We survey harbours, lakes and rivers for port authorities, and we build our own field equipment.
We need an unmanned survey catamaran with its own road trailer, to replace crewed launches in shallow water.

1. Twelve boats with trailers a year.
2. Carries 80 kg (800 N) of instruments, at the bow or inside. Top speed 5 knots. Holds a line and turns on the spot.
3. Electric, 24 V. Runs 12 hours at survey speed, at 450 W for everything aboard. Recharges in place within 8 hours.
4. Carries two forward-looking sonar heads, 125 mm across and 3 kg each. Each mounts on side flats 120 mm apart, with two M8 threads a side, 40 mm apart. They work below the keels at either of two depths. For launching and the road, one person stows and locks them without tools.
5. Lowers a sound-velocity probe, 96 mm across and up to 5 kg, to 80 m, and raises it within 5 minutes. It holds the probe without power and reports it home.
6. Takes two survey satellite antennas (5/8-11 UNC), at least 1 m apart fore and aft for heading.
7. Works in salt water at 0 to 40 °C. Electronics are protected to IP65, and leaks are reported.
8. A button aboard and a radio command each stop propulsion and winch, while we keep contact with the boat.
9. Tows on a 50 mm ball without trailer brakes: 750 kg gross at most, 2.55 m wide at most. Wheels fit four bolts on a 100 mm circle, like our spares.
10. Boat on trailer fits a bay 4.5 m long. Launches from a ramp or by crane.

Our workshop machines, cuts, folds, welds, prints and assembles. Outside we use plastics moulders, foundries, extruders, platers and coaters, rubber and board makers, and marine and trailer suppliers.

## Design

**What fits between a towball and a shed door**

The bay gives 4.5 m, and the coupling and drawbar need about a metre ahead of the stems. That leaves room for hulls 3.0 m long. I make each 510 mm wide and 440 mm deep, with a 480 mm tunnel between them. Even at half fullness the pair displaces 2 × 0.51 × 0.44 × 3.0 × 0.5 = 0.67 m³. My mass budget is 270 kg for the boat and 110 kg for the trailer, so the loaded boat is 350 kg and floats on about half of that.

The other load cases are these:
- Hard braking at 1 g: the boat pushes 350 × 9.81 = 3.4 kN on whatever stops its bow.
- A crane lift that hangs on two of four eyes.
- 800 N anywhere on the instrument mounts.
- A 500 N sideways knock on a lowered sonar.

For 24 hulls a year I weigh hand-laid glass fibre against rotational moulding. Glass fibre is stiffer, but it chips on ramps and needs a bonded deck joint. I choose 7 mm polyethylene, moulded in one closed piece. The process wants generous radii and an even wall, and this mould takes no metal inserts. So pins in the mould form blind bosses, and self-tapping stainless inserts go in from outside. No bolt of the crossbeams, pods or eyes then pierces the skin. The frame's sliding bolts and most light fixings use closed rivet nuts, also set from outside.

A second moulding, the housing, bridges the hulls. It has a tub between them for the power electronics and an arched front wall for switches and sockets. Two aluminium crossbeams inside it tie the hulls together. The hatch over it is thermoformed ASA, 3.4 mm thick.

Polyethylene grows far more than aluminium. Over the 0.88 m between the first and last bolts of the bow frame, 30 K makes 0.88 × 157 × 10⁻⁶ × 30 = 4.1 mm. So the front bolts fix the frame, and the others sit in slots with 5 mm each way.

**Energy and thrust**

12 h × 450 W is 5,400 Wh. Two 25.9 V, 130 Ah batteries hold 6,730 Wh, so a day takes 80%. One large battery in the middle would be simpler to wire. Two of 29 kg can still be lifted by hand, sit low in wells in the hulls, and let the computer and radios live on if one fails. At 20 A each recharges in 130 / 20 = 6.5 h through its own socket.

For steering I compare one swivelling thruster with two fixed ones. The swivel needs a drive, a seal and a cable that twists. Two fixed pods 764 mm apart steer by difference in thrust, and turn the boat on the spot with one reversed. Each has a direct-drive 500 W motor, rated 3.7 N m, in a 100 mm aluminium tube. The 200 mm propeller should take about 3.5 N m at 1,300 rpm, which is 476 W. That is only 5% inside the motor's rating, so it must be measured early. A gearbox would allow a smaller motor, but adds oil and noise beside a sonar.

The shaft runs in a 6001 bearing at the nose and a 6202 at the tail, which takes thrust both ways. Two lip seals keep the sea out. A connector in the pod's flange shuts the pod off from the hull, so a flooded pod doesn't flood the boat.

**Sonars that come inboard**

A sliding vertical pole would leave the head hanging outboard, where a quay can reach it. I hinge each leg about a fore-and-aft axis instead, so it swings up and lies across the foredeck on a rubber buffer. A brace and a 10 mm ball lock pin hold it down. A second pin, down through the folded brace and the rail, holds it for the road. As drawn, the port sonar's axis works 82 mm below the keel, the starboard one's 172 mm. A single pivot hole in the rear plate would tie each leg to one depth, so upright and rear plate both have two, 90 mm apart, and the rail has lock and stow holes for both depths on each side. Either leg changes its depth when its three pivot bolts are moved.

The legs are welded from 40 × 40 × 3 aluminium tube on a 150 × 50 box, with acetal arms at the sonar. The 500 N knock at the deep setting gives 500 × 0.677 / 0.158 = 2.1 kN in the brace. The plastic bush in its tab sees 2,140 / (10 × 5) = 43 MPa, and the one in the rail's front wall about 52, since the pin overhangs it. Both are to be tested. The leg doesn't yield to a head-on strike, because its hinge faces the wrong way for that. The mount is simple and stiff, but this stays open: the leg needs a joint that gives way aft, which isn't in the model yet, and the force that releases it has to be worked out before release.

The rails that carry the legs also take instruments. With 800 N at a leg's pivot, 452 mm outside the rail's support, the tube sees 362 N m / 5.1 cm³ = 71 MPa.

**The probe**

It goes down between the hulls, where they shelter it, rather than over the stern beside the propellers. The acetal drum holds 100 m of 3 mm line. A 5 kg probe on a full drum needs 49 N × 0.0725 m = 3.6 N m, and the worm gearmotor is rated 6. At 75 rpm the bare drum winds 0.39 m/s, so 80 m takes at most 204 s. The worm locks itself, which saves a brake. A small actuator lays the line evenly, and a printed dock with a proximity switch reports the probe home.

**The trailer**

It is galvanised box tube on two rubber torsion units, with a polyethylene bunk under each keel. A sprung beam axle would lift the hulls higher. The price is tight wheels: I estimate 22 mm between tyre and hull at full bump, so only the 504 mm tyre may be fitted. With all 80 kg of instruments at the bow I estimate 75 kg on the ball. Three times that over bumps would give a drawbar 60 mm deep 2.2 kN × 1.28 m / 13 cm³, about 217 MPa, against 235 for the steel. That is thin, so the drawbar is 80 mm deep, which gives 2.2 kN × 1.28 m / 19.6 cm³ = 144 MPa.

**Leads, assembly and service**

Sonar, winch and antenna leads plug into the front wall, and the sockets' sizes keep the kinds apart. The arch's leads run inside its rear hoop. Stop button and radio relay sit in series with the contactor coils, so either cuts pods, winch and sonars, while computer and radios stay on.

Only the large plastic shells get moulds. At a dozen boats, metal is sawn, laser cut, turned and welded, and propellers and sonar guards are printed in nylon.

The trailer is built first and serves as the assembly stand. Then come hulls with their pods, housing, batteries and trays, bow frame with winch and legs, hatch, and arch. A pod comes off with four bolts from below. Two screw-out hatches reach into each hull.

**Check against the brief**

- Payload 800 N: met for strength at rest. At the rails' longer end, 525 mm outside the support, it gives 420 N m / 5.1 cm³ = 82 MPa, against about 170 for the tube. Bumps on the road could triple that, so heavy instruments must travel between the rails' supports. The trim with all of it at the bow is to be tested. At the middle of the equipment tray it sags about 8 mm, so heavy instruments belong near the crossbeams.
- 5 knots, holding a line, turning on the spot: to be tested.
- 12 hours: met at 450 W with fresh, warm batteries, which last 6,730 / 450 = 15 h. At 80% of that capacity they fall just short, so a cold run has to be tested, and the age at which they're replaced worked out. About 110 W of that goes to electronics and sonars, so the speed that the remaining 340 W gives is to be tested.
- Charging: met, 6.5 h, with the hatch open.
- Sonars: mounting met, with arms 120 mm apart and two M8 bolts a side, 40 mm apart. Tool-free stowing met. The choice of depth is met: each leg hangs at 82 or 172 mm, and is changed over ashore with spanners.
- Probe: 80 m and 5 minutes met by calculation. Its 96 mm fit the dock's 102 mm bore. Holding on the worm under vibration is to be tested.
- Antennas: met, 1.29 m apart fore and aft. A hand that leans sideways on the rear one with 200 N, 165 mm ahead of the arch, would load a single 3 mm bracket wall with 33 N m / 0.18 cm³, about 185 MPa, which is more than welded sheet bears. So the bracket has a second wall 54 mm from the first, and the pair takes the 33 N m as 0.6 kN of push and pull.
- Salt water and 0 to 40 °C: to be tested.
- IP65: to be tested. The hatch's long sponge seal is the doubtful part, so a raised rim stands inside it, and the tub and each hull have a pump and a leak sensor.
- Stops: met by the circuit, to be proved on each boat.
- Gross mass: met at 460 kg by budget. Adding up the pieces gives 408 kg empty, so 488 kg loaded. That is well under 750, but close to the 500 kg of the two torsion units, so I'll weigh the first one. If its wheels carry more than 500 kg, it needs stronger units.
- Width: met. The structure is 2.15 m wide with the legs folded as drawn, and 2.21 m with both set shallow, where each folded brace ends 1.106 m off centre. A sonar lead's slack loop reaches 1.24 m off centre, so even one on each side makes 2.48 m.
- Length: met, 4.06 m.
- Ball and wheel bolts: met, with a 50 mm coupling and four M12 bolts on a 100 mm circle. Whether the buyer's spares have the 504 mm tyre is still to be asked.
- Hard braking: to be tested, since up to 3.4 kN passes through two M8 inserts in plastic bosses.
- Crane: met with the instruments inside, missed with all 80 kg at the bow. That would move the balance point 0.26 m forward, ahead of the front eyes, where the boat can tip in its slings. The boat needs lifting eyes ahead of that point, but only 7 mm of deck and the sliding bow frame lie there, so how a sling's pull gets into the hulls has to be worked out first. Until then bow instruments come off for a lift. Two eyes at 30° of sling carry about 200 kg each, against 400, and pull 1.7 kN on each insert, against 8. The hatch must come off first, since the eyes are under it.
- Ramp launching: to be tested. The guide poles stand 94 mm higher than the undersides of the sonars' rails, so the boat must float about 0.1 m off its bunks before the rails can pass over them.

The lifting eyes farther forward and the legs' joints that give way aft aren't in the model yet.

design.py (build123d, millimetres) builds the pieces and their assembly, and ends with product, the parts list, where each made piece names the folder of its shop programs. Its other words: bodies: what moves as one, the first standing still; joins: how the copies of a body hold; joints: a tree, each at 0 in the pose drawn; stops: copies that meet at the end of a range; loops: pins that close a linkage; couples: gears, screws, belts and cables; cables: drawn only; order: each copy with the way it comes from, and how far; show: about six seconds of the product at work; carries: the load of its use; yearly: how many are made in a year; spec: the ratings, loads, sizes and flows of such a product; drives: what moves each axis; tools: tool points with their payload; balances: it walks, flies, swims or balances. Part 1 of 6:

FILE: design.py
import math
from bisect import bisect
from functools import cache

from build123d import *

# Unmanned survey catamaran on its launching trailer. x runs to port, y aft, z up from the road.
X, Y, Z = Vector(1, 0, 0), Vector(0, 1, 0), Vector(0, 0, 1)
SIDES = (1, -1)  # port, starboard
PITCH = {3: 0.5, 4: 0.7, 5: 0.8, 6: 1, 8: 1.25, 10: 1.5, 12: 1.75, 16: 1.5, 20: 1.5, 22: 1.5}  # M16 to M22 are the fine threads of glands, sockets and buttons
CLEAR = {3: 3.4, 4: 4.5, 5: 5.5, 6: 6.6, 8: 9, 10: 11, 12: 13}
RIVET_NUT = {6: 9, 8: 11}  # hole for each thread
RIVET_GRIP = {"Rivet nut": 4.5, "Long rivet nut": 9}  # plain shank ahead of the thread: for 3 mm of metal, and for 6 to 7 mm of polyethylene
FITTING_HOLE, BACK_NUT, BACK_NUT_T = {16: 16.5, 22: 22.5}, {16: 22, 22: 28}, 5  # what passes a moulded wall has a nut behind it
TAPPING, TAPPING_PILOT = (4.2, 16), 3.2
# A sleeve keeps a bolt from crushing a box tube, and ends flush under a large washer. At 18 N m (M8) and 35 N m (M10) it presses on the far wall with 125 MPa.
SLEEVE = {8: (14, 2.5), 10: (18, 3), 12: (18, 2.5)}  # the M12 are the legs' pivots, and take their bolts' 60 N m
GASKET_T, GASKET_SET, SPACERS = 6, 4, {6: (6.4, 12), 8: (8.4, 18)}  # closed-cell EPDM, free and squeezed down to a spacer at each screw
# Glands and grommets: thread or hole, and the leads that they seal on, each in a hole of its own
GLANDS = {"Gland": (16, (4,)), "Hull gland": (20, (5, 3)), "Pod gland": (20, (14,)), "Port arch gland": (20, (5, 5, 4)), "Starboard arch gland": (20, (5, 4, 4, 4))}
GROMMETS, GLAND_THREAD = {"Grommet 14": (14, (5, 5)), "Triple grommet 14": (14, (5, 4, 4)), "Grommet 10": (10, (4,))}, {16: 15, 20: 10}
# A box tube is given by its width, height, wall and corner radius, a round tube by its diameter and wall.

# ---------------------------------------------------------------- hulls
BOW, STERN, DECK, KEEL, SIDE, KEEL_X = 90, 3090, 840, 400, 750, 360
HULL_WALL = 7
# y; widest line inboard (x, z); knuckle outboard (x, z); keel line (x, z); crown (x, z); hollow of the flare and fullness inboard, in per cent
BOW_ROWS = [
    (BOW, 445, 780, 505, 796, 462, 760, 488, 815, 0, 50),
    (96, 420, 764, 540, 800, 440, 732, 502, 828, 15, 45),
    (115, 392, 732, 578, 802, 416, 684, 518, 841, 45, 42),
    (155, 368, 704, 610, 797, 394, 638, 520, 850, 65, 45),
    (220, 344, 680, 644, 782, 378, 574, 510, 855, 70, 50),
    (350, 305, 650, 690, 745, 362, 486, 490, 858, 55, 62),
    (550, 262, 610, 726, 665, 358, 428, 465, 860, 25, 78),
    (800, 245, 585, 740, 600, KEEL_X, 402, 440, 862, 8, 92),
    (1100, 240, 577, 744, 579, KEEL_X, 395, 430, 862, 0, 95),
    (1450, 240, 575, 766, 575, KEEL_X, 394, 430, 862, 0, 95),
    (1600, 240, 575, 766, 575, KEEL_X, 394, 430, 862, 0, 95)]
STERN_ROWS = [  # bottom and transom
    (2100, 240, 575, 766, 575, KEEL_X, 394, 430, 862, 0, 95),
    (2220, 240, 575, 766, 575, KEEL_X, 394, 430, 862, 0, 95),
    (2600, 240, 590, 766, 590, 380, 434, 430, 862, 0, 95),
    (2960, 240, 610, 766, 610, 390, 486, 430, 862, 0, 95),
    (3025, 247, 616, 752, 616, 395, 502, 432, 845, 0, 88),
    (3070, 270, 626, 718, 626, 400, 526, 438, 808, 0, 76),
    (STERN, 312, 636, 664, 636, 410, 562, 450, 756, 0, 65)]
RUN_Y, RUN_ANGLE = 2250, 8  # the flat run that rises aft over the pods
WELL_X, WELL_W, WELL_DEEP, WELL_ENDS, WELL_LIP = 412, 184, 260, (1500, 2012), 10  # battery well
STRIP_Z, STRIP_ENDS, STRIP_BACK, STRIP_FACE, STRIP_T, STRIP_MITRES, STRIP_RAKE = 632, (1560, 2980), 96, 54, 40, (45, -30), 55
STRIP_SCREWS, STRIP_SEAT, STRIP_BORE = [1720 + 290 * k for k in range(5)], 10, 19  # their heads lie deep in the strip
BOW_EYE, STERN_EYE, BOW_EYE_BOLT = (524, 165), (530, 2595), 22
HAND_HOLE = 133.4  # 5 1/4 inch
INSPECTION_AT, INSPECTION_FLANGE, INSPECTION_SCREW_R = [(403, 1000), (420, 2700)], (170, 4), 77
# Eyes, frame, crossbeams and pod are bolted to stainless inserts, which are screwed from outside into blind moulded bosses and pull out at 6 kN (M8) and 8 kN (M10).
# Each bolt draws metal against its insert's face, with 12 N m (M8) or 20 N m (M10), so no polyethylene lies in its grip.
INSERTS, INSERT_PITCH, INSERT_BITE = {8: (14, 20), 10: (16, 23)}, 2.5, 2  # outside and length; the pocket is so much narrower
BOSS_WALL, BOSS_ROOT = HULL_WALL + 0.3, {"deck": 0.5, "run": 3}  # the powder heaps a little on the mould's pins
# The rotational mould takes no inserts, so they are screwed in and not moulded in
DECK_GLANDS, HULL_VENT, HULL_OUTLET = {"Pod gland": (412, 2150), "Hull gland": (362, 2150)}, (420, 2850), (440, 700)
DRAIN, DRAIN_BOSS, GLAND_BOSS = (370, 2282), (25, 44, 3), (30, 48, 3)  # at the foot of the run; spin-welded from outside: pilot, flange and its thickness
FLOOR_SCREWS = [(WELL_X + x, 1591 + 110 * k) for x in (-108, 108) for k in range(4)] + [(345, 2196), (430, 2196)]  # they press the housing's floor on its gasket

# ---------------------------------------------------------------- housing and hatch
WALL_Y, HOUSING_END, HOUSING_HALF, HOUSING_FOOT, HOUSING_TOP = 1300, 2480, 606, DECK + GASKET_SET, 930
HOUSING_WALL, HOUSING_EDGE, HOUSING_LEAN = 6, 18, 2  # wall and draft
TUB_HALF, TUB_FLOOR, TUB_ENDS = 215, 690, (1320, 2420)
BULKHEAD_T, BULKHEAD_TOP, BULKHEAD_R = 70, 1252, 660
STEP_HALF, STEP_TOP, STEP_ENDS = 468, 980, (2322, 2456)
OPENING = [(526, 1436), (526, 1720), (505, 2005), (450, 2230)]  # port half of the opening under the hatch
RIM_TOP, RIM_W, RIM_CAP, RIM_EDGE = 952, 11, 12, 8  # the coaming round it, inside the seal, is moulded with a cap that is routed off
WINDOW_X, WINDOW_R, COAMING = (322, 502), 12, (3, 15)  # over each battery well, with a rim that leads water past it to the tub
LEAD_WINDOW = ((335, 439), (2123, 2177))  # round each hull's glands
ACCESS = [(-128, 1120), (26, 1120), (229, 1072)]  # hand holes in the bulkhead's aft wall, behind sockets and switches
CHARGE_SOCKETS = [(-275, 1020), (-345, 1020)]  # in the same wall, one for each battery
# The hatch's foot is trimmed to its own housing and its hinges are slotted, so that the seal keeps 4 to 6 mm of squeeze on deck and arch.
SEAL_W, SEAL_T, SEAL_SET, HATCH_WALL, HATCH_RAKE = 22, 16, 11, 3.4, 4
HATCH_BASE, HATCH_END = HOUSING_TOP + SEAL_SET, 2290
DOME_ROWS = [(1700, 556, 1243), (1980, 537, 1203), (HATCH_END + 20, 462, 1135)]  # y, half width, crown
HUMP_ROWS = [(1700, 105, 1195), (1850, 140, 1220), (2050, 165, 1250), (2200, 172, 1265), (2320, 172, 1262)]
HUMP_SHORT = 30  # the hump ends so far ahead of the dome
HINGE_X, HINGE_Y, HINGE_Z, HINGE_W, HINGE_OPEN = 220, 2318, 1002, 80, 50
HINGE_SCREW_X, HINGE_FOOT_Y, HINGE_LEAF_Z, HINGE_SLOT = 26, 2366, 1040, 6
LATCH_Y, LATCH_W, LATCH_SCREW_Y, LATCH_SCREW_Z = 1470, 90, 30, 874
LATCH_PIVOT, LATCH_ARM, LATCH_BAR, LATCH_SLOT = (22, 24), (18, 8), (14, 50), 6  # up the housing's side and out from it; the rubber arm and its cross bar; the slots set the draw
CATCH_Z, CATCH_BASE, CATCH_SEAT, CATCH_CREST, CATCH_UNDERCUT, CATCH_SCREW_Y = HATCH_BASE + 16, (90, 24, 8), (7, 18), 28, 20, 32  # the bar is pulled over the crest, and seats under it
CATCH_PLATE = (120, 24, 2)  # spreads the pull inside the hatch
LID_STAY_Y, LID_BRACKET, LID_PIVOT, LID_SCREW_X, LID_TUBE = (2040, 1740), (50, 60, 4), 20, 18, 330  # the stay that holds the hatch open
LID_HEAD_PLATE, LID_HEAD_SCREW, LID_PAD_T, LID_PAD_SET = (30, 66, 6), 22, 2, 1.7  # its upper bracket is screwed through the hatch, over a rubber pad
PUCK_AT, PAD_SIZE, CAMERA_X, CAMERA_Z, CAMERA_SCREW_X = (425, 1600), (50, 70, 5), 95, 1182, 16
HANDLE_AT, HANDLE = (350, 2020), (96, 26, 7)  # on each flank of the hatch: centres, height, wire

# ---------------------------------------------------------------- fittings of the front wall (x, z)
PANEL, PANEL_SIZE, PANEL_SCREW = (-56, 1146), (372, 76, 6), (174, 28)
SOCKET_X, SOCKET_Z = {"antenna": -170, "starboard": -90, "winch": -32, "dock": 26, "port": 78}, 1142
SOCKET_PLUG = {"Antenna socket": 20, "Sonar socket": 30, "Winch socket": 36, "Dock socket": 22}  # no plug fits a socket of another kind
ISOLATOR, ISOLATOR_SIDE, ISOLATOR_SCREW = (234, 1106), 94, 38
ISOLATOR_HOLE, ISOLATOR_STUD, ISOLATOR_DEEP = 65, 16, (30, 48)  # its body and its four M10 studs behind the wall
BUTTON, BUTTON_PLATE, BUTTON_GASKET = (226, 1028), (62, 54, 2), (3, 2)  # its gasket, free and squeezed
WALL_VENT = (-362, 1080)

# ---------------------------------------------------------------- inside the housing
BEAM_TUBE, BEAM_HALF, BEAM_Y, BEAM_BOLT_X, EYE_BOLT_X = (40, 40, 3, 3), 484, (1462, 2050), 340, 466
HOOK_Y = 1640  # the crane's hook hangs over the centre of mass
DECK_GASKET, GASKET_TAB = ((286, 540), (1440, 2072)), ((320, 456), 2218)
FLOOR_HOLE = {6: 10, 10: 24}  # the floor moves 2 mm each way on its screws when it is 30 K warmer or colder than at assembly
LIMITERS = {"Spacer M10": (10.5, 20, GASKET_SET + HOUSING_WALL), "Pod spacer": (8.4, 16, GASKET_SET)}  # stainless, from an insert's face to the crossbeam or the pod's flange
BEAM_FOOT = HOUSING_FOOT + HOUSING_WALL
BEAM_TOP = BEAM_FOOT + BEAM_TUBE[1]
BATTERY_Y = sum(WELL_ENDS) / 2
BATTERY_SIZE, BATTERY_STRAP, BATTERY_PAD = (166, 490, 306), (40, 20, 2, 2), (36, 360, GASKET_T)
TERMINAL, TERMINAL_H, FUSE_OFF = (55, 130), 20, 32  # beside and ahead of the battery's middle; the main fuse stands behind the inboard one
TRAY_HALF, TRAY_T, TRAY_SCREW_X = 290, 5, 260
POWER_PLATE, POWER_PLATE_Y, POWER_SCREW = (340, 740, 5), 1850, (150, 350)
POWER_SLOT = 11  # each points at the plate's middle, so that the tub's floor may grow and shrink under it
# Bought boxes on feet: width, length, height, and where they stand on the tray or the power plate.
TRAY_UNITS = {"Computer case": ((300, 220, 130), [(-105, 1620)]), "Converter": ((100, 160, 45), [(195, 1606)]), "Inertial unit": ((56, 56, 36), [(0, 1800)]),
              "GNSS receiver": ((130, 160, 50), [(-185, 1850)]), "Data radio": ((110, 100, 40), [(0, 1940)]),
              "Modem": ((90, 60, 25), [(185, 2005)]), "VHF radio": ((90, 60, 25), [(-185, 2005)]), "Stop receiver": ((90, 30, 40), [(195, 1475)])}
POWER_UNITS = {"Motor driver": ((120, 170, 65), [(88, 2000), (-88, 2000)]), "Contactor": ((56, 62, 70), [(105, 1820), (-105, 1820)]),
               "Winch driver": ((70, 110, 35), [(0, 1600)]), "Combiner": ((70, 60, 30), [(105, 1680)]),
               "Fuse block": ((50, 70, 35), [(105, 2160), (-105, 2160)]), "Bilge pump": ((60, 60, 65), [(0, 2170)]), "Leak sensor": ((24, 24, 20), [(0, 1770)])}
TRAY_SLOT = (170, 1735)
FOOT_T, FOOT_REACH = 4, 8  # their feet, and how far beyond the box the screws stand
BOARD, BOARD_SIZE, BOARD_HOLE, STANDOFF_H = (198, 1872), (120, 90, 1.6), (55, 40), 10
PLUGS = {"supply": -45, "stop": -35, "coils": -24, "throttles": -10.5, "winch": 5.5, "leak": 24, "dock": 39.5, "packs": 47.5}  # along the board's front edge, each of another size
CASE, CASE_SIZE, CASE_WALL, CASE_POST, CASE_BOSS, CASE_LID = (190, 1862), (170, 140, 56), 3, 14, 8, 8  # the board's sealed box
ENTRY, ENTRY_Z, ENTRY_PITCH = (112, 36), 32, 8  # the membrane plate in its front wall
BOARD_LEADS = {"supply": (5, 4), "stop": (5,), "coils": (4, 4), "throttles": (4, 4), "winch": (4,), "leak": (3, 3, 3), "dock": (4,), "packs": (3,)}  # one above the other; USB over the supply
STEP_GLAND, OUTLET = (330, 2400), (0, 790)

# ---------------------------------------------------------------- pods
POD_X, POD_Z, STRUT_Y = 382, 317, 2520
POD_D, POD_BORE, POD_LENGTH = 100, 90, 170
POD_Y = STRUT_Y - POD_LENGTH / 2  # forward end of the motor tube; the sizes below run aft from it
STRUT_TUBE, POD_FLANGE, POD_BOLT = (80, 25, 3, 12), (130, 130, 8), (47, 46)
POD_CABLE_Z, POD_CABLE_D, POD_CABLE_HOLE, POD_SOCKET, POD_SOCKET_HOLE = 58, 14, 16, 20, 32  # a socket in the flange shuts the pod off from the hull
POD_PLATE, POD_PLATE_T, POD_KEEPERS = (30, (-220, 60)), 5, [(0, 15), (0, 45)]  # half width and ends; it carries the hull's pump and leak sensor, on two screws of its own
HULL_UNITS = {"Bilge pump": -114, "Leak sensor": -190}
SKEG, SKEG_T, ANODE_AT, ANODE = [(25, 0), (160, 0), (165, 70), (115, 70)], 5, (122, 33), (8.5, 50, 12)
SPIGOT, SPIGOT_D, CAP_SCREW_Z, CAP_SCREWS = 24, 89.9, 8, (30, 150, 270)
ORING_Z, ORING_GROOVE, ORING_ROOT, ORING_CORD = 19, 3.15, 86.2, 2.4
MOUTH_D, MOUTH_ENDS, COLLAR_D, COLLAR_END = 91.6, (13, 15.5), 91.2, 12.5  # the O-ring passes the screw holes untouched, and a cone then squeezes it
NOSE_LENGTH, NOSE_TIP, NOSE_R, TAIL_LENGTH, TAIL_D, TAIL_BORE = 66, 8, 73, 36, 56, 23
NOSE_BEARING, TAIL_BEARING, LIP_SEAL = (12, 28, 8, 17.1), (15, 35, 11, 21.4), (15, 26, 7)  # 6001, 6202: bore, outside, width, inner ring
WAVE_T, TAIL_BEARING_IN = 2, 4  # the wave washer lies in the nose; the tail bearing takes the thrust both ways
BORE_CLIP, SHAFT_CLIP = (30, 37, 1.5, 1.6), (14.3, 20, 1, 1.1)  # DIN 472 for 35, DIN 471 for 15: inside, outside, thickness, groove
STACK_Z, STACK, STATOR_BORE, ROTOR_D, ROTOR_SEAT, END_TURNS = 80, 50, 56, 55, 20, 12
SLOTS, SLOT_CIRCLE, SLOT_D, SLOT_LINER = 12, 71, 10.5, 0.3  # of the stator
PROP_Z, PROP_HUB, PROP_D, PROP_PITCH, PROP_SEAT, PROP_PIN = POD_LENGTH + TAIL_LENGTH + 2, 46, 200, 170, 12, (4, 30)  # it takes 3.5 N m at 1300 rpm and 5 knots
SHAFT_NECK, SHAFT_COLLAR, PROP_PIN_Z = 16, (24, 10), PROP_Z + 5
PROP_THREAD, PROP_WASHER = (10, 20), (12.2, 24, 2)
BLADE_ROWS = [(16, 44, 8), (42, 54, 6), (66, 56, 4.4), (86, 44, 3.2), (96, 26, 2.4), (PROP_D / 2, 10, 2)]  # radius, chord, thickness

# ---------------------------------------------------------------- bow frame and rails
FRAME_TUBE, FRAME_HALF = (45, 45, 3, 3), 555
FRAME_TOP, SIDE_BAR_X = DECK + FRAME_TUBE[1], FRAME_HALF - FRAME_TUBE[0] / 2
FRONT_BAR_Y, MID_BAR_Y, AFT_BAR_Y, SIDE_BAR_END = 227.5, 795, 1200, 1262
FRAME_BOLT_Y = (FRONT_BAR_Y, 620, 1110)
FRAME_SLOT = (24, SLEEVE[8][0] + 0.5)  # the front bolt fixes each hull; at the others it may grow and shrink by 5 mm
SPARE_HOLE_X, SPARE_HOLE_D, SPARE_HOLE_UP = (228, 250, 312, 334), 5, 12
SPLICE_X, SPLICE, SPLICE_SCREW = 350, (140, 44, 5), (54, 11)
RAIL_TUBE, RAIL_ENDS, RAIL_Y = (40, 40, 3, 3), (-1035, 985), (270, 770)
RAIL_Z = FRAME_TOP + RAIL_TUBE[1] / 2
LUG, LUG_X = (64, 44, 5), 510
CENTRE_BAR_ENDS, CENTRE_BAR_BOLT = (-290, 150), 130

# ---------------------------------------------------------------- folding legs; heights run down from the upper depth hole
# Every pivot and pin runs in flanged plastic bushes, pressed into reamed holes after coating: bore, outside, flange, length
BUSHES, BUSH_FLANGE, BUSH_PRESS = {"Pivot bush": (18, 20, 26, 6), "Pin bush": (10, 12, 18, 5)}, 1, 0.06
PIVOT_HOLE, PIN_HOLE = (sizes[1] for sizes in BUSHES.values())
PIVOT_X, PIVOT_PLAY, PIN_PLAY, THRUST_T = 962, 0.2, 0.1, 4
END_PLAY, STAY_FLOAT = 1, 3  # the front pivot locates the leg; at the aft one it floats so far each way, which forgives the weldment
LEG_GAP = THRUST_T + 2 * BUSH_FLANGE
DEPTH_HOLE = {1: 90, -1: 0}  # the hole that each leg hangs in
BRACE_HOLE = {1: 382, -1: 350}
UPRIGHT_Y, UPRIGHT_TOP, UPRIGHT_FOOT = RAIL_Y[0] + RAIL_TUBE[0] + LEG_GAP, 20, 460
STAY_PLATE, STAY_ABOVE, STAY_DROP, STAY_FOOT_Y = (46, 228, 6), 23, 155, 408  # the plate has both depth holes, and the stay meets it below them
FORK_HEAD, FORK_Y, FORK_GAP = (50, 150, 4, 4), 367, 120
LEG_DRAIN = 8  # through the head, under upright and stay: the sea runs out of all three
FORK_T, FORK_TIP, FORK_END, FORK_BOLT_Y = 20, (304, 384), 712, 60
CHEEK_T, CHEEK_DROP, CHEEK_SCREW_Y, CHEEK_SCREW_DROP, FITTED = 5, 30, (315, 355, 395), 18, 0.2  # a plate on each end of the head locates its arm
SONAR_DROP, SONAR_FACE, SONAR_D, SONAR_SCREW_Y = 677, 217, 125, (324, 364)
BRACE_LENGTH, BRACE_TAIL, BRACE_SHORT, BRACE_MITRE = 392, 24, 42, 42
TAB, TAB_ABOVE, PIN_GRIP, BRACE_SPARE = (50, 72, 4), 24, {"Lock pin": 50, "Stow pin": 100}, (10, 308)
LOCK_X = {s: PIVOT_X - math.sqrt(BRACE_LENGTH ** 2 - (BRACE_HOLE[s] - DEPTH_HOLE[s]) ** 2) for s in SIDES}
BOTTLE_AT, BOTTLE_SCREW = 125, 35  # down the stay
RAIL_TIES, RAIL_TIE_RISE = {1: (620, 730), -1: (620, 810, 1000)}, 11  # they hold each sonar's lead on the rear rail, up to its loop
GUARD_D, GUARD_RING, GUARD_LENGTH, GUARD_RIB, GUARD_SCREW_R = 128, 12, 96, 10, 57
FOLD, BRACE_FOLD, REST_D, REST_H = {1: 19, -1: 10}, {1: 10, -1: 3.6}, 40, 73  # folded, each leg lies so far above level, on a rubber buffer, and its brace so far below, on the rail
STOW_X = {1: 904, -1: 661}  # here a pin goes down through the folded brace and the rail, and holds brace and leg
THRUST_WASHER = (SLEEVE[12][0] + 0.3, 32)
WASHERS = {"Washer M6": (6.4, 18, 1.6), "Washer M8": (8.4, 16, 1.6), "Washer M10": (10.5, 20, 2), "Washer M12": (13, 24, 2.5),
           "Large washer M8": (8.4, 24, 2), "Large washer M10": (10.5, 30, 2.5)}

# ---------------------------------------------------------------- winch and antenna post
BED_X, BED_T, BED_SCREW_X = (-330, 110), 5, (-305, -110, 85)
BED_ENDS, BED_TOP = (RAIL_Y[1] + 22, AFT_BAR_Y + 22), FRAME_TOP + BED_T
BED_WINDOW = ((-262, -128), (847, 974))
BED_SCREW_Y = (MID_BAR_Y + 10, AFT_BAR_Y)
WINCH_X, WINCH_Z, DRUM_Y = -215, 970, 850
DRUM_D, DRUM_CORE, DRUM_LENGTH, DRUM_FLANGE, DRUM_HUB, LINE_D = 175, 100, 120, 8, (40, 20), 145
WINCH_SHAFT_D, WINCH_PIN = 15, (5, 40)
ANCHOR_D, ANCHOR_R = 4, DRUM_CORE / 2 + 4  # the line's end is knotted through the aft flange
PEDESTAL_Y, PEDESTAL_T, PEDESTAL_R, PEDESTAL_FOOT, PEDESTAL_SCREW = 827, 15, 26, 45, 30
GEARBOX_Y, GEARBOX, GEARBOX_SCREW, GEARBOX_HUB = 1075, (84, 80), (30, 28), (40, 30)
WINCH_MOTOR_D, WINCH_MOTOR_TOP = 84, 1178
SHIELD, SHIELD_Z, SHIELD_R, SHIELD_SCREW_Y, SHIELD_SCREW_Z = (104, 100, 1.5), (1042, 1182), 24, 20, (1062, 1162)
FAIRLEAD, FAIRLEAD_EYE = (-150, DRUM_Y + DRUM_LENGTH / 2, 862), (8, 22, 10)  # the level wind's eye at half stroke; bore, outside, height
WIND_STROKE, WIND_BODY, WIND_ROD, WIND_PISTON, WIND_SCREW = 100, (40, 40, 180), (16, 195), (20, 10), 14  # it moves one line's width at each turn of the drum
FENDER_Y, FENDER_X, FENDER_FOOT, FENDER_T = 984, (-200, -44), 616, 6
PROBE_TOP, PROBE_D, PROBE_LENGTH, PROBE_CONE = 780, 96, 140, 33
DOCK_D, DOCK_WALL, DOCK_ENDS = 140, 4, (610, 810)
DOCK_BORE, DOCK_FUNNEL, DOCK_SLOT, DOCK_PAD, DOCK_SCREW = 102, 60, (16, 116), 48, (16, 45)  # ribs lead the probe in and hold it; the slotted lid is its hard stop
DOCK_SWITCH_Z, SWITCH_THREAD, SWITCH_BACK = 735, (12, 1), 1  # M12 x 1 to IEC 60947-5-2; its face lies so far behind its rib
POST_Y, POST_TUBE, POST_TOP, POST_BOLT_X, POST_SCREW_DROP = 1023, (32, 3), 1290, 55, 17
RISER_LENGTH, POST_FOOT_LENGTH = 150, 200
POST_TIES, POST_TIE = (1058, 1101, 1204, 1237), (12, 1.2)  # for the antenna's lead
PLUG_RELIEF, POLE_RELIEF = (6, 2.65), (12.5, 4.15)  # diameter and width, behind their threads
POLE_D, POLE_LENGTH, PLUG_SPIGOT, ANTENNA_THREAD = 22, 105, 25, (15.875, 2.309, 14)  # 5/8-11 UNC, as survey antennas take

# ---------------------------------------------------------------- arch
HOOP_TUBE, HOOP_R, HOOP_TOP, HOOP_TILT, HOOP_SHOULDER = (35, 2.5), 110, 1664, 19, 405
HOOP_FEET = {"front": (540, 2270, HOUSING_TOP), "rear": (412, 2375, STEP_TOP)}
ARCH_FOOT, ARCH_SOCKET, ARCH_BOLT = (55, 108, 30), 12, (-28, 52)  # block; height of the tube's end in it; bolts before and behind that
ARCH_CABLE_D, HOOP_OUTLET_X, HOOP_OUTLET_UP = 22, 243, 380  # the leads run inside the rear hoop
ARCH_DRAIN = (5, 4)  # across each foot, at this height: what gets into a hoop runs out on deck
SHELF_HALF, SHELF_T, SHELF_HIGH, SHELF_BACK = 300, 3, 76, 2632
SHELF_Z = HOOP_TOP + HOOP_TUBE[0] / 2
BRACKET_X, BRACKET_EDGE, BRACKET_FOOT, BRACKET_Y, AFT_POLE_Y, SADDLE = 24, -30, 1532, (2280, 2410, 2470, 2624), 2314, 4
CAMERA_DOME_Z, WHIP_X, STUB_X, MAST_X, MAST_BOLT = 1730, -235, -135, 232, (26, 18)
LEAD_STUB, LEAD_HOLE, WHIP_LEAD, STUB_LEAD = (8, 12), 10, 24, 50  # where leads pass the shelf
CORNER_POLE_D, CORNER_CLAMPS = 20, (470, 530, 590)  # up the rear hoop's legs

# ---------------------------------------------------------------- trailer
WHEEL_R, WHEEL_X, WHEEL_W, AXLE_Y, WHEEL_PCD = 252, 816, 145, 1790, 100  # tyre 145/60 R13; a taller one does not clear the hull
CHASSIS_TUBE, DRAWBAR_TUBE, CHASSIS_Z, AXLE_TUBE = (50, 60, 3, 6), (50, 80, 4, 6), 310, (60, 60, 3, 6)
SWING_Y, SWING_Z, SWING_TRAVEL, SWING_SHAFT = AXLE_Y - 130, 240, 12, 32  # each wheel trails on the arm of a rubber torsion unit
SWING_BODY, SWING_ARM, AXLE_PLATE, AXLE_PLATE_X, AXLE_BOLT = (56, 450, 662), (56, 666, 696), (220, 130, 6), 545, ((-85, 40), 48)
CHASSIS_TOP = CHASSIS_Z + CHASSIS_TUBE[1] / 2
DRAWBAR_END, CROSS_Y, FORK_START, SIDE_RAIL_X, SIDE_RAIL_ENDS = -840, 830, 340, 630, (1380, 2990)
BEARER_TUBE, BEARER_Y, BEARER_HALF = (50, 35, 3, 6), (1230, 2150), (590, 655)
BUNK, BUNK_ENDS, BUNK_X = (90, 25), (1000, 2240), 365  # under each keel, on a steel rail
STAND_TUBE, BOW_POST_TUBE, BOW_POST_Y, BOW_POST_TOP = (50, 50, 3, 6), (50, 50, 4, 6), 103, 895
KNEE_TUBE, KNEE_RUN, KNEE_RISE = (40, 50, 3, 6), 128, 170  # as wide as the drawbar, and welded to the post and to both shoes
HEAD_Z, HEAD_PLATE, HEAD_BOLT, CROSSHEAD_TUBE, CROSSHEAD_HALF = 832, (112, 124, 6), (38, 44), (40, 50, 3, 6), 145
PAD_X, PAD_PLATE, PAD_T, PAD_BOLT = 112, (66, 186, 6), 25, 70
STUB_Y, STUB_LENGTH = 1425, 235
GUIDE_TUBE, GUIDE_R, GUIDE_X, GUIDE_Y, GUIDE_TOP = (30, 2), 150, 905, 2975, 975
SHOE, SHOE_Y, SHOE_BOLT_Y = (220, 80, 4), 175, (85, 125, 225, 265)
SUPPORT_X, SUPPORT_TOP, SUPPORT_SLOPE = 570, 433.3, 23.3  # under the flare of each hull
POLE_PLATE, POLE_PLATE_AT, DIAGONAL_HOLES = (116, 116, 5), (655, 254), (624, 770)
LAMP_SOCKET, LAMP_SOCKET_ENDS = (30, 30, 2, 4), (620, 680)  # under each pole plate, for the lighting board
COUPLING_BOLT_Y, HAND_WINCH_BOLT_Y, JOCKEY_BOLT_Y, COUPLING_BOLT = (-805, -740), (-570, -525), (-455, -395), 120
JOCKEY, JOCKEY_R, JOCKEY_TOP, JOCKEY_CRANK, JOCKEY_TURN, JOCKEY_TRAIL = (120, -475), 68, 520, 594, -35, 42
HAND_GEAR_TEETH, HAND_CRANK, HAND_HOOK = 48, (-75, -745, -106), [(0, -400, 12), (0, -380, 12), (0, -345, 42), (0, -320, 8)]
STRAP_Y, STRAP, RATCHET_UP = 2520, (35, 2), 160
BOW_STRAP_X, BOW_STRAP = 180, (25, 2)  # between the hulls, from the frame's aft bar to the front bearer: it holds the bow down on the bunks


# ================================================================ features
def sin(degrees):
    return math.sin(math.radians(degrees))


def cos(degrees):
    return math.cos(math.radians(degrees))


def tan(degrees):
    return math.tan(math.radians(degrees))


def facing(at, way, x_way=None):
    """The place whose z axis points along way."""
    way = Vector(way)
    return Plane(Vector(at), x_way or (X if abs(way.normalized().X) < 1e-6 else Y.cross(way) if abs(way.normalized().Y) < 1e-6 else Z.cross(way)), way).location


def rod(d, at, way, length, mode=Mode.ADD):
    with Locations(facing(at, way)):
        Cylinder(d / 2, length, align=(Align.CENTER, Align.CENTER, Align.MIN), mode=mode)


def bore(d, at, way, depth):
    rod(d, at, way, depth, Mode.SUBTRACT)


def bores(d, points, way, depth):
    with Locations(*[facing(at, way) for at in points]):
        Cylinder(d / 2, depth, align=(Align.CENTER, Align.CENTER, Align.MIN), mode=Mode.SUBTRACT)


def sleeved(size, points, way, depth):
    """Bolt holes through a box tube; the first wall lets a sleeve in."""
    bores(CLEAR[size], points, way, depth)
    bores(SLEEVE[size][0] + 0.5, points, way, depth / 2)


def tapped(size, at, way, depth):
    """A blind thread, with its tap drill three pitches deeper."""
    core, deep = size - PITCH[size], depth + 3 * PITCH[size]
    with Locations(facing(at, way)):
        add(revolved([(0, 0), (size / 2, 0), (size / 2, depth), (core / 2, depth), (core / 2, deep), (0, deep + 0.3 * core)]), mode=Mode.SUBTRACT)


def countersunk(size, at, way, depth):
    """A hole for an ISO 10642 head."""
    head, shank = 1.12 * size + 0.1, CLEAR[size] / 2
    with Locations(facing(at, way)):
        add(revolved([(0, 0), (head, 0), (shank, head - shank), (shank, depth), (0, depth)]), mode=Mode.SUBTRACT)


def slab(xs, ys, zs, mode=Mode.ADD):
    """A box between two x, two y and two z."""
    with Locations(tuple(sum(pair) / 2 for pair in (xs, ys, zs))):
        Box(*(abs(b - a) for a, b in (xs, ys, zs)), mode=mode)


def both(half, middle=0):
    return middle - half, middle + half


def corners(x, y, at=(0, 0)):
    return [(at[0] + i * x, at[1] + j * y) for j in (-1, 1) for i in (-1, 1)]


def outline(points, plane=Plane.XY, radius=0):
    """A sketch through the points, its corners rounded."""
    with BuildSketch(plane) as sketch:
        with BuildLine():
            Polyline(*points, close=True)
        make_face()
        if radius:
            fillet(sketch.vertices(), radius)
    return sketch.sketch if sketch.sketch.faces()[0].normal_at().dot(plane.z_dir) > 0 else Sketch([-sketch.sketch.faces()[0]])


def revolved(profile):
    """The solid about z of (radius, z) points; a third number makes the way to that point an arc of this radius."""
    with BuildPart(mode=Mode.PRIVATE) as part:
        with BuildSketch(Plane.XZ):
            with BuildLine():
                for a, b in zip(profile, profile[1:] + profile[:1]):
                    RadiusArc(a[:2], b[:2], b[2]) if len(b) > 2 else Line(a[:2], b)
            make_face()
        revolve(axis=Axis.Z)
    return part.part


def ring(inside, outside, z0, z1):
    return revolved([(inside / 2, z0), (outside / 2, z0), (outside / 2, z1), (inside / 2, z1)])


def plate(w, h, t, radius=4):
    """A plate on z = 0 with rounded corners."""
    with BuildPart(mode=Mode.PRIVATE) as part:
        with BuildSketch():
            RectangleRounded(w, h, radius)
        extrude(amount=t)
    return part.part


def mitred(section, ends, mitres=(0, 0), bevels=(0, 0)):
    """A section drawn along z between two saw cuts, each turned about y by its mitre and about x by its bevel."""
    extrude(section.moved(Pos(0, 0, ends[0] - 300)), ends[1] - ends[0] + 600, dir=Z)
    for z, mitre, bevel, keep in zip(ends, mitres, bevels, (Keep.TOP, Keep.BOTTOM)):
        split(bisect_by=Plane((0, 0, z), (0, 1, tan(bevel)), (-tan(mitre), -tan(bevel), 1)), keep=keep)


def box_tube(tube, ends, mitres=(0, 0)):
    """A length of box section (w along x, h along y, wall, corner radius) along z."""
    w, h, wall, radius = tube
    with BuildSketch() as section:
        RectangleRounded(w, h, radius)
        if radius > wall:
            RectangleRounded(w - 2 * wall, h - 2 * wall, radius - wall, mode=Mode.SUBTRACT)
        else:
            Rectangle(w - 2 * wall, h - 2 * wall, mode=Mode.SUBTRACT)
    mitred(section.sketch, ends, mitres)


def bent_tube(tube, points, radius):
    """A round tube (diameter, wall) along straights joined by bends."""
    with BuildLine(mode=Mode.PRIVATE) as path:
        FilletPolyline(*points, radius=radius)
    with BuildSketch(facing(points[0], Vector(points[1]) - Vector(points[0]))) as section:
        Circle(tube[0] / 2)
        if tube[1]:
            Circle(tube[0] / 2 - tube[1], mode=Mode.SUBTRACT)
    sweep(section.sketch, path.wire())


# ================================================================ hulls
def blend(rows, count):
    """Rows at even steps along curves that pass through the given ones and never overshoot them."""
    steps = [math.hypot(b[0] - a[0], 2 * max(abs(v - u) for u, v in zip(a[1:9], b[1:9]))) ** 0.75 for a, b in zip(rows, rows[1:])]
    rates = [[(v - u) / h for u, v in zip(a, b)] for a, b, h in zip(rows, rows[1:], steps)]
    slopes = [rates[0], *([2 * p * q / (p + q) if p * q > 0 else 0 for p, q in zip(a, b)] for a, b in zip(rates, rates[1:])), rates[-1]]
    out = []
    for i in range(count):
        s, k = i * sum(steps) / (count - 1), 0
        while k < len(steps) - 1 and s > steps[k]:
            s, k = s - steps[k], k + 1
        t, h = s / steps[k], steps[k]
        out.append([(1 + 2 * t) * (1 - t) ** 2 * a + t * (1 - t) ** 2 * h * p + t * t * (3 - 2 * t) * b + t * t * (t - 1) * h * q
                    for a, b, p, q in zip(rows[k], rows[k + 1], slopes[k], slopes[k + 1])])
    return out


def bezier(poles, t):
    while len(poles) > 1:
        poles = [(a[0] + t * (b[0] - a[0]), a[1] + t * (b[1] - a[1])) for a, b in zip(poles, poles[1:])]
    return poles[0]


def hull_frame(y, inner, waist, outer, knuckle, keel_x, keel_z, crown_x, crown, hollow, full):
    """Points round one frame of the port hull: topside, inner deck edge, inner bilge, flare."""
    def quarter(x0, z0, x1, z1, upright, level):
        return [(x0, z0), (x0, z0 + upright * (z1 - z0)), (x1 + level * (x0 - x1), z1), (x1, z1)]
    flare = quarter(outer, knuckle, keel_x, keel_z, 0.26, 0.2)
    flare[2:2] = [(keel_x + (outer - keel_x) * (1.06 - s) * (1 - hollow / 100) ** 0.7 + 8, knuckle + (keel_z - knuckle) * s * (1 - hollow / 170)) for s in (0.44, 0.6)]
    curves = [quarter(outer, knuckle, crown_x, crown, 0.6, 0.6), quarter(inner, waist, crown_x, crown, full / 100, full / 100)[::-1],
              quarter(inner, waist, keel_x, keel_z, 0.55, 0.6), flare[::-1]]
    return [Vector(x, y, z) for poles in curves for x, z in (bezier(poles, k / 12) for k in range(12))]


def hull_frames(rows, wall):
    """A closed outline for each row, moved in by wall square to the skin; the first and the last lie flat."""
    grid, frames = [hull_frame(*row) for row in rows], []
    for j, points in enumerate(grid):
        before, after, y = grid[max(j - 1, 0)], grid[min(j + 1, len(grid) - 1)], points[0].Y
        amidships = BOW_ROWS[-1][0] - 1 < y < STERN_ROWS[0][0] + 1
        along = [Y if amidships else b - a for a, b in zip(before, after)]
        points = [p + (points[(i + 1) % len(points)] - points[i - 1]).cross(along[i]).normalized() * wall for i, p in enumerate(points)]
        if j in (0, len(grid) - 1):
            points = [Vector(p.X, min(max(y, BOW + wall), STERN - wall), p.Z) for p in points]
        points = points[6:] + points[:7]
        ways = [(points[i + 1] - points[i - 1 if i else -2]) / 2 for i in (0, 12, 24, 36, 0)]
        frames.append(Wire([Edge.make_spline(points[12 * k:12 * k + 13], ways[k:k + 2], parameters=list(range(13)), scale=False) for k in range(4)]))
    return frames


def rounded_block(x, half, ends, heights, corner_radii, edge, wall, lean=HOUSING_LEAN):
    """A block with its corners (forward, aft) and edges rounded and its sides leaning in (lean > 0) or out, less wall all round."""
    inset = wall / cos(lean) + wall * tan(abs(lean))
    with BuildPart(mode=Mode.PRIVATE) as block:
        with BuildSketch(Plane((x, sum(ends) / 2, heights[0] + wall))):
            Rectangle(2 * (half - inset), ends[1] - ends[0] - 2 * inset)
        extrude(amount=heights[1] - heights[0] - 2 * wall)
        draft(block.faces().filter_by(Axis.Z, reverse=True), Plane.XY.offset(heights[0] + wall), abs(lean))
        for end, radius in zip((0, -1), corner_radii):
            fillet(block.edges().filter_by(lambda e: abs((e % 0.5).Z) > 0.9).group_by(Axis.Y)[end], radius - wall)
        fillet(block.faces().sort_by(Axis.Z)[0].edges() + block.faces().sort_by(Axis.Z)[-1].edges(), edge - wall)
    return block.part if lean > 0 else block.part.mirror(Plane.XY.offset(sum(heights) / 2))


RUN = Plane((0, RUN_Y, KEEL), X, (0, -sin(RUN_ANGLE), cos(RUN_ANGLE)))
POD_SEAT = RUN.shift_origin((POD_X, STRUT_Y, KEEL + (STRUT_Y - RUN_Y) * tan(RUN_ANGLE)))
POD_CABLE_Y = POD_CABLE_Z - POD_LENGTH / 2
BEAM_BOLTS = [(x, y) for y in BEAM_Y for x in (BEAM_BOLT_X, EYE_BOLT_X)]
EYE_BOLTS = [(x, y) for x, middle in (BOW_EYE, STERN_EYE) for y in both(BOW_EYE_BOLT, middle)]
INSPECTION_SCREWS = [Vector(cos(a), sin(a), 0) * INSPECTION_SCREW_R for a in range(30, 360, 60)]
DRAIN_SEAT = Vector(*DRAIN, KEEL + (DRAIN[1] - RUN_Y) * tan(RUN_ANGLE))
# Rivet nuts of the port hull: thread, place, way out.
HULL_NUTS = ([(8, Vector(SIDE_BAR_X, y, DECK), Z) for y in FRAME_BOLT_Y[1:]] + [(6, Vector(SIDE, y, STRIP_Z), X) for y in STRIP_SCREWS]
             + [(6, Vector(x, y, DECK), Z) for x, y in FLOOR_SCREWS])
HULL_INSERTS = ([(8, Vector(x, y, DECK), Z) for x, y in EYE_BOLTS + [(SIDE_BAR_X, FRONT_BAR_Y)]] + [(10, Vector(x, y, DECK), Z) for x, y in BEAM_BOLTS]
                + [(8, POD_SEAT.from_local_coords(xy), -RUN.z_dir) for xy in corners(*POD_BOLT)])
HULL_FITTINGS = [("Vent plug", 16, Vector(*HULL_VENT, DECK), Z), ("Skin fitting", 16, Vector(HULL_OUTLET[0], STERN, HULL_OUTLET[1]), Y)]
# Diameter, place, way out. Fittings and screws are bedded in sealant over theirs.
HULL_HOLES = ([(RIVET_NUT[m], at, out) for m, at, out in HULL_NUTS] + [(FITTING_HOLE[m], at, out) for name, m, at, out in HULL_FITTINGS]
              + [(d, Vector(x, y, DECK), Z) for d, points in ((GLAND_BOSS[0], DECK_GLANDS.values()), (HAND_HOLE, INSPECTION_AT)) for x, y in points]
              + [(TAPPING_PILOT, Vector(x, y, DECK) + q, Z) for x, y in INSPECTION_AT for q in INSPECTION_SCREWS]
              + [(d, POD_SEAT.from_local_coords(xy), -RUN.z_dir) for d, points in ((CLEAR[6], POD_KEEPERS), (POD_SOCKET_HOLE, [(0, POD_CABLE_Y)])) for xy in points]
              + [(DRAIN_BOSS[0], DRAIN_SEAT, -RUN.z_dir)])


def hull_pockets(wall=0):
    """The round-ended pockets for the inserts, moulded on pins that are drawn before the mould opens; with wall, the bosses round them."""
    pockets = []
    for size, at, out in HULL_INSERTS:
        r, floor, root = (INSERTS[size][0] - INSERT_BITE) / 2 + (wall and BOSS_WALL), -INSERTS[size][1], BOSS_ROOT["deck" if out == Z else "run"]
        mouth = [(0, -1), (r + root, -1), (r + root, -wall), (r, -wall - root, -root)] if wall else [(0, 1), (r, 1)]
        pockets.append(facing(at, out) * revolved([*mouth, (r, floor), (0, floor - r, r)]))
    return pockets


@cache
def hull_body(wall=0):
    """The port hull as a solid; with wall, the room inside it."""
    bow, stern = hull_frames(blend(BOW_ROWS, 34), wall), hull_frames(blend(STERN_ROWS, 36), wall)
    skins = [Shell.make_loft(frames) for frames in (bow[:14], bow[13:], stern[:1] + stern[1:26:2], stern[25:])] + [Shell.extrude(bow[-1], Y * (STERN_ROWS[0][0] - BOW_ROWS[-1][0]))]
    with BuildPart(mode=Mode.PRIVATE) as body:
        add(Solid(Shell([Face(bow[0]), *[face for skin in skins for face in skin.faces()], Face(stern[-1])])).fix())
        split(bisect_by=Plane.XY.offset(DECK - wall), keep=Keep.BOTTOM)
        split(bisect_by=Plane.XY.offset(KEEL + wall))
        split(bisect_by=Plane.YZ.offset(SIDE - wall), keep=Keep.BOTTOM)
        split(bisect_by=RUN.offset(wall))
        add(rounded_block(WELL_X, WELL_W / 2, WELL_ENDS, (DECK - WELL_DEEP, DECK + 30), (16, 16), 12, -wall, -1), mode=Mode.SUBTRACT)
        fillet(body.faces().filter_by(Axis.Z).sort_by(Axis.Z)[-1].inner_wires()[0].edges(), WELL_LIP - max(wall - 1, 0))  # the powder fills the inner corner a little
    return body.part


@cache
def make_port_hull():
    with BuildPart() as p:
        add(hull_body())
        add(hull_body(HULL_WALL), mode=Mode.SUBTRACT)
        add(hull_pockets(HULL_WALL))
        add(hull_pockets() + [Solid.make_cylinder(d / 2, HULL_WALL + 4, Plane(at + out, z_dir=-out)) for d, at, out in HULL_HOLES], mode=Mode.SUBTRACT)
    return p.part


def make_starboard_hull():
    port = make_port_hull()
    with BuildPart() as p:
        mirror(port, Plane.YZ)
    return p.part


def make_insert(d):
    # Its cutting slots are undrawn
    outside, length = INSERTS[d]
    return make_ring(d, outside, -length)


def make_bow_eye():
    with BuildPart() as p:
        with Locations(Pos(0, 0, 16.5) * Rot(90, 0, 0)):
            Torus(13, 3.5)
        add(plate(42, 2 * BOW_EYE_BOLT + 24, 4, 16))
        bores(CLEAR[8], [(0, y, 0) for y in both(BOW_EYE_BOLT)], Z, 4)
    return p.part


def make_inspection_hatch():
    # Its lid is drawn screwed home, and its gasket is undrawn
    (flange, t), barrel, lid = INSPECTION_FLANGE, HAND_HOLE / 2 - 0.75, HAND_HOLE / 2 - 6
    with BuildPart() as p:
        add(revolved([(0, -10), (lid, -10), (lid, -20), (barrel, -20), (barrel, 0), (flange / 2, 0), (flange / 2, t - 1.5), (flange / 2 - 1.5, t), (0, t)]))
        add(ring(2 * lid + 6, 2 * lid + 8, 1, t), mode=Mode.SUBTRACT)
        bores(44, [(x, 0, t) for x in both(32)], -Z, 11)  # finger holds
        bores(CLEAR[4], INSPECTION_SCREWS, Z, t)
    return p.part


def make_boss(sizes, thread):
    pilot, flange, t = sizes
    return screw_in(pilot, HULL_WALL, [(flange / 2, 0), (flange / 2 - 2, t), (0, t)], thread)


def make_drain_plug():
    with BuildPart() as p:
        add(screw_in(16, HULL_WALL + DRAIN_BOSS[2], [(12, 0), (11, 3), (0, 3)]))
        extrude(hexagonal(8, 3), -7, mode=Mode.SUBTRACT)
    return p.part


STRIP_SECTION = [(0, -STRIP_BACK / 2), (6, -STRIP_BACK / 2), (STRIP_T, -STRIP_FACE / 2), (STRIP_T, STRIP_FACE / 2), (6, STRIP_BACK / 2), (0, STRIP_BACK / 2)]


def make_rubbing_strip(side):
    with BuildPart() as p:
        mitred(outline(STRIP_SECTION), STRIP_ENDS, STRIP_MITRES, (-side * STRIP_RAKE, 0))
        for d, depth in ((CLEAR[6], STRIP_T), (STRIP_BORE, STRIP_T - STRIP_SEAT)):
            bores(d, [(STRIP_T, 0, y) for y in STRIP_SCREWS], -X, depth)
    return p.part


def make_port_rubbing_strip():
    return make_rubbing_strip(1)


def make_starboard_rubbing_strip():
    return make_rubbing_strip(-1)


# ================================================================ housing and hatch
def handed(side, p):
    """A point or direction of the port side, for that side."""
    return Vector(side * Vector(p).X, Vector(p).Y, Vector(p).Z)


def hoop_points(which):
    """The port end of a hoop's centre line, and its port shoulder."""
    x, y, z = HOOP_FEET[which]
    lean = (HOOP_TOP - z - ARCH_SOCKET) * tan(HOOP_TILT)
    return Vector(x, y, z + ARCH_SOCKET), Vector(HOOP_SHOULDER, y + math.sqrt(lean ** 2 - (x - HOOP_SHOULDER) ** 2), HOOP_TOP)


def arch_foot_place(which, side):
    foot, shoulder = (handed(side, p) for p in hoop_points(which))
    return facing(foot - Z * ARCH_SOCKET, Z, (shoulder - foot).cross(Z))


def on_wall(p, out=0):
    return Vector(p[0], WALL_Y - out, p[1])


ARCH_FEET = [arch_foot_place(which, s) for which in HOOP_FEET for s in SIDES]
ARCH_BOLTS = [(foot * Pos(0, y, 0)).position for foot in ARCH_FEET for y in ARCH_BOLT]
HINGE_FEET = [Vector(x, HINGE_FOOT_Y, STEP_TOP) for s in SIDES for x in both(HINGE_SCREW_X, s * HINGE_X)]
POWER_FEET = [Vector(x, y, TUB_FLOOR + HOUSING_WALL) for x, y in corners(*POWER_SCREW, (0, POWER_PLATE_Y))]
PANEL_SCREWS = corners(*PANEL_SCREW, PANEL) + [(PANEL[0], z) for z in both(PANEL_SCREW[1], PANEL[1])]
HOUSING_SIDE = Vector(cos(HOUSING_LEAN), 0, sin(HOUSING_LEAN))
LATCH_SEAT = Vector(HOUSING_HALF - (LATCH_SCREW_Z - HOUSING_FOOT) * tan(HOUSING_LEAN), LATCH_Y, LATCH_SCREW_Z)
TUB_BACK = Vector(0, cos(HOUSING_LEAN), -sin(HOUSING_LEAN))
OUTLET_SEAT = Vector(OUTLET[0], TUB_ENDS[1] - (HOUSING_FOOT + 40 - OUTLET[1]) * tan(HOUSING_LEAN), OUTLET[1])
STEP_GLANDS = [handed(s, (*STEP_GLAND, STEP_TOP)) for s in SIDES]
CHARGE_SEATS = [on_wall(p, -BULKHEAD_T) for p in CHARGE_SOCKETS]
ISOLATOR_SCREWS = corners(ISOLATOR_SCREW, ISOLATOR_SCREW, ISOLATOR)
LATCH_SCREWS = [(handed(s, LATCH_SEAT + Y * y), handed(s, HOUSING_SIDE)) for s in SIDES for y in both(LATCH_SCREW_Y)]
HOUSING_NUTS = [(p, Z) for p in HINGE_FEET] + [(on_wall(p), -Y) for p in PANEL_SCREWS + ISOLATOR_SCREWS] + LATCH_SCREWS  # M6

# Diameter, place, way out. The two M20 holes are tapped: their glands lie under the arch's feet, bedded in sealant, and carry no load.
HOUSING_HOLES = ([(RIVET_NUT[8], p, Z) for p in ARCH_BOLTS] + [(RIVET_NUT[6], at, out) for at, out in HOUSING_NUTS] + [(RIVET_NUT[6], p - Z * HOUSING_WALL, -Z) for p in POWER_FEET]
                 + [(FLOOR_HOLE[m], Vector(s * x, y, HOUSING_FOOT), -Z) for s in SIDES for m, points in ((10, BEAM_BOLTS), (6, FLOOR_SCREWS)) for x, y in points]
                 + [(d, on_wall(p), -Y) for d, p in [(18, (x, SOCKET_Z)) for x in SOCKET_X.values()] + [(ISOLATOR_HOLE, ISOLATOR), (FITTING_HOLE[22], BUTTON), (FITTING_HOLE[16], WALL_VENT)]]
                 + [(FITTING_HOLE[16], p, Z) for p in STEP_GLANDS] + [(FITTING_HOLE[16], OUTLET_SEAT, TUB_BACK)] + [(FITTING_HOLE[22], p, Y) for p in CHARGE_SEATS]
                 + [(HAND_HOLE, on_wall(p, -BULKHEAD_T), Y) for p in ACCESS] + [(GLANDS["Port arch gland"][0], foot.position, Z) for foot in ARCH_FEET[2:]])
OPENING_LINE = OPENING + [(-x, y) for x, y in OPENING[::-1]]
WINDOW_LINES = [[(s * x, y) for x, y in zip((*xs, *xs[::-1]), (ys[0], ys[0], ys[1], ys[1]))] for s in SIDES for xs, ys in ((WINDOW_X, WELL_ENDS), LEAD_WINDOW)]


@cache
def housing_body(wall=0):
    """The housing as a solid: deck, tub between the hulls, aft step, arched bulkhead and coaming; with wall, the room inside it."""
    with BuildPart(mode=Mode.PRIVATE) as bulkhead:
        with BuildSketch(Plane.XZ.offset(-WALL_Y - wall)):
            with Locations((0, BULKHEAD_TOP - BULKHEAD_R)):
                Circle(BULKHEAD_R - wall)
        extrude(amount=2 * wall - BULKHEAD_T)
        fillet(bulkhead.edges().filter_by(GeomType.CIRCLE), HOUSING_EDGE - wall)
        split(bisect_by=Plane.XY.offset(HOUSING_TOP - 15))
    with BuildPart(mode=Mode.PRIVATE) as coaming:
        with BuildSketch(Plane.XY.offset(HOUSING_TOP - 15)):
            add(outline(OPENING_LINE, radius=WINDOW_R))
            offset(amount=RIM_W - 0.97 * wall)  # the wall comes out a little thin here
        extrude(amount=RIM_TOP + RIM_CAP - HOUSING_TOP + 15 - wall, taper=HOUSING_LEAN)
        fillet(coaming.faces().sort_by(Axis.Z)[-1].edges(), RIM_EDGE - wall)
    with BuildPart(mode=Mode.PRIVATE) as body:
        add(rounded_block(0, HOUSING_HALF, (WALL_Y - 30, HOUSING_END), (HOUSING_FOOT, HOUSING_TOP), (30, 150), HOUSING_EDGE, wall))
        add(rounded_block(0, TUB_HALF, TUB_ENDS, (TUB_FLOOR, HOUSING_FOOT + 40), (40, 40), 20, wall, -HOUSING_LEAN))
        add(rounded_block(0, STEP_HALF, STEP_ENDS, (HOUSING_TOP - 45, STEP_TOP), (40, 60), HOUSING_EDGE, wall))
        add(bulkhead.part)
        add(coaming.part)
        fillet([edge for face in body.faces().filter_by(Axis.Z) for loop in face.inner_wires() for edge in loop.edges()], 10 + wall)
    return body.part


def make_housing():
    with BuildPart() as p:
        add(housing_body())
        add(housing_body(HOUSING_WALL), mode=Mode.SUBTRACT)
        with BuildSketch(Plane.XY.offset(RIM_TOP)):
            add(outline(OPENING_LINE, radius=WINDOW_R))
            offset(amount=RIM_W + 2)
        extrude(amount=RIM_CAP + 1, mode=Mode.SUBTRACT)
        for line in WINDOW_LINES:
            extrude(outline(line, Plane.XY.offset(HOUSING_FOOT - 2), WINDOW_R), HOUSING_WALL + 4, mode=Mode.SUBTRACT)
        add([Solid.make_cylinder(d / 2, HOUSING_WALL + 4, Plane(at + out, z_dir=-out)) for d, at, out in HOUSING_HOLES], mode=Mode.SUBTRACT)
    return p.part


HATCH_R, HATCH_TOP = BULKHEAD_R + SEAL_SET + HATCH_WALL, BULKHEAD_TOP + SEAL_SET + HATCH_WALL
HATCH_HALF = math.sqrt(HATCH_R ** 2 - (HATCH_BASE - HATCH_TOP + HATCH_R) ** 2)
DOME = [(WALL_Y - 40, HATCH_HALF, HATCH_TOP), (WALL_Y + BULKHEAD_T, HATCH_HALF, HATCH_TOP)] + DOME_ROWS
HATCH_BACK = Plane((0, HATCH_END, HATCH_BASE), X, (0, cos(HATCH_RAKE), sin(HATCH_RAKE)))


def on_hatch_back(x, z, ahead=0):
    return Vector(x, HATCH_END - (z - HATCH_BASE) * tan(HATCH_RAKE), z) - HATCH_BACK.z_dir * ahead


def dome_radius(half, crown):
    return (half ** 2 + (crown - HATCH_BASE) ** 2) / (2 * (crown - HATCH_BASE))


@cache
def hatch_dome(wall=0):
    with BuildPart(mode=Mode.PRIVATE) as dome:
        for y, half, crown in DOME:
            radius, foot = dome_radius(half, crown), HATCH_BASE - 30
            reach = math.sqrt((radius - wall) ** 2 - (foot - crown + radius) ** 2)
            with BuildSketch(Plane.XZ.offset(-y)):
                with BuildLine():
                    ThreePointArc((-reach, foot), (0, crown - wall), (reach, foot))
                    Line((reach, foot), (-reach, foot))
                make_face()
        loft()
    return dome.part


def on_dome(y, x=None, z=None, side=1, wall=0):
    """The place on the dome's skin at y and one of x and z; its z points out, and its x along the boat."""
    line = Axis((side * HOUSING_HALF, y, z), -side * X) if x is None else Axis((x, y, HOOP_TOP), -Z)
    at, out = min(hatch_dome(wall).find_intersection_points(line), key=lambda hit: (hit[0] - line.position).length)
    return facing(at, out, (Y - out * out.Y) * side)


HINGE_AT = Vector(0, HINGE_Y, HINGE_Z)
HINGE_LEAF_HOLES = [on_hatch_back(x, HINGE_LEAF_Z) for s in SIDES for x in both(HINGE_SCREW_X, s * HINGE_X)]
CAMERA_SEAT = on_hatch_back(CAMERA_X, CAMERA_Z, HUMP_SHORT)
CATCHES = [on_dome(LATCH_Y, z=CATCH_Z, side=s) for s in SIDES]
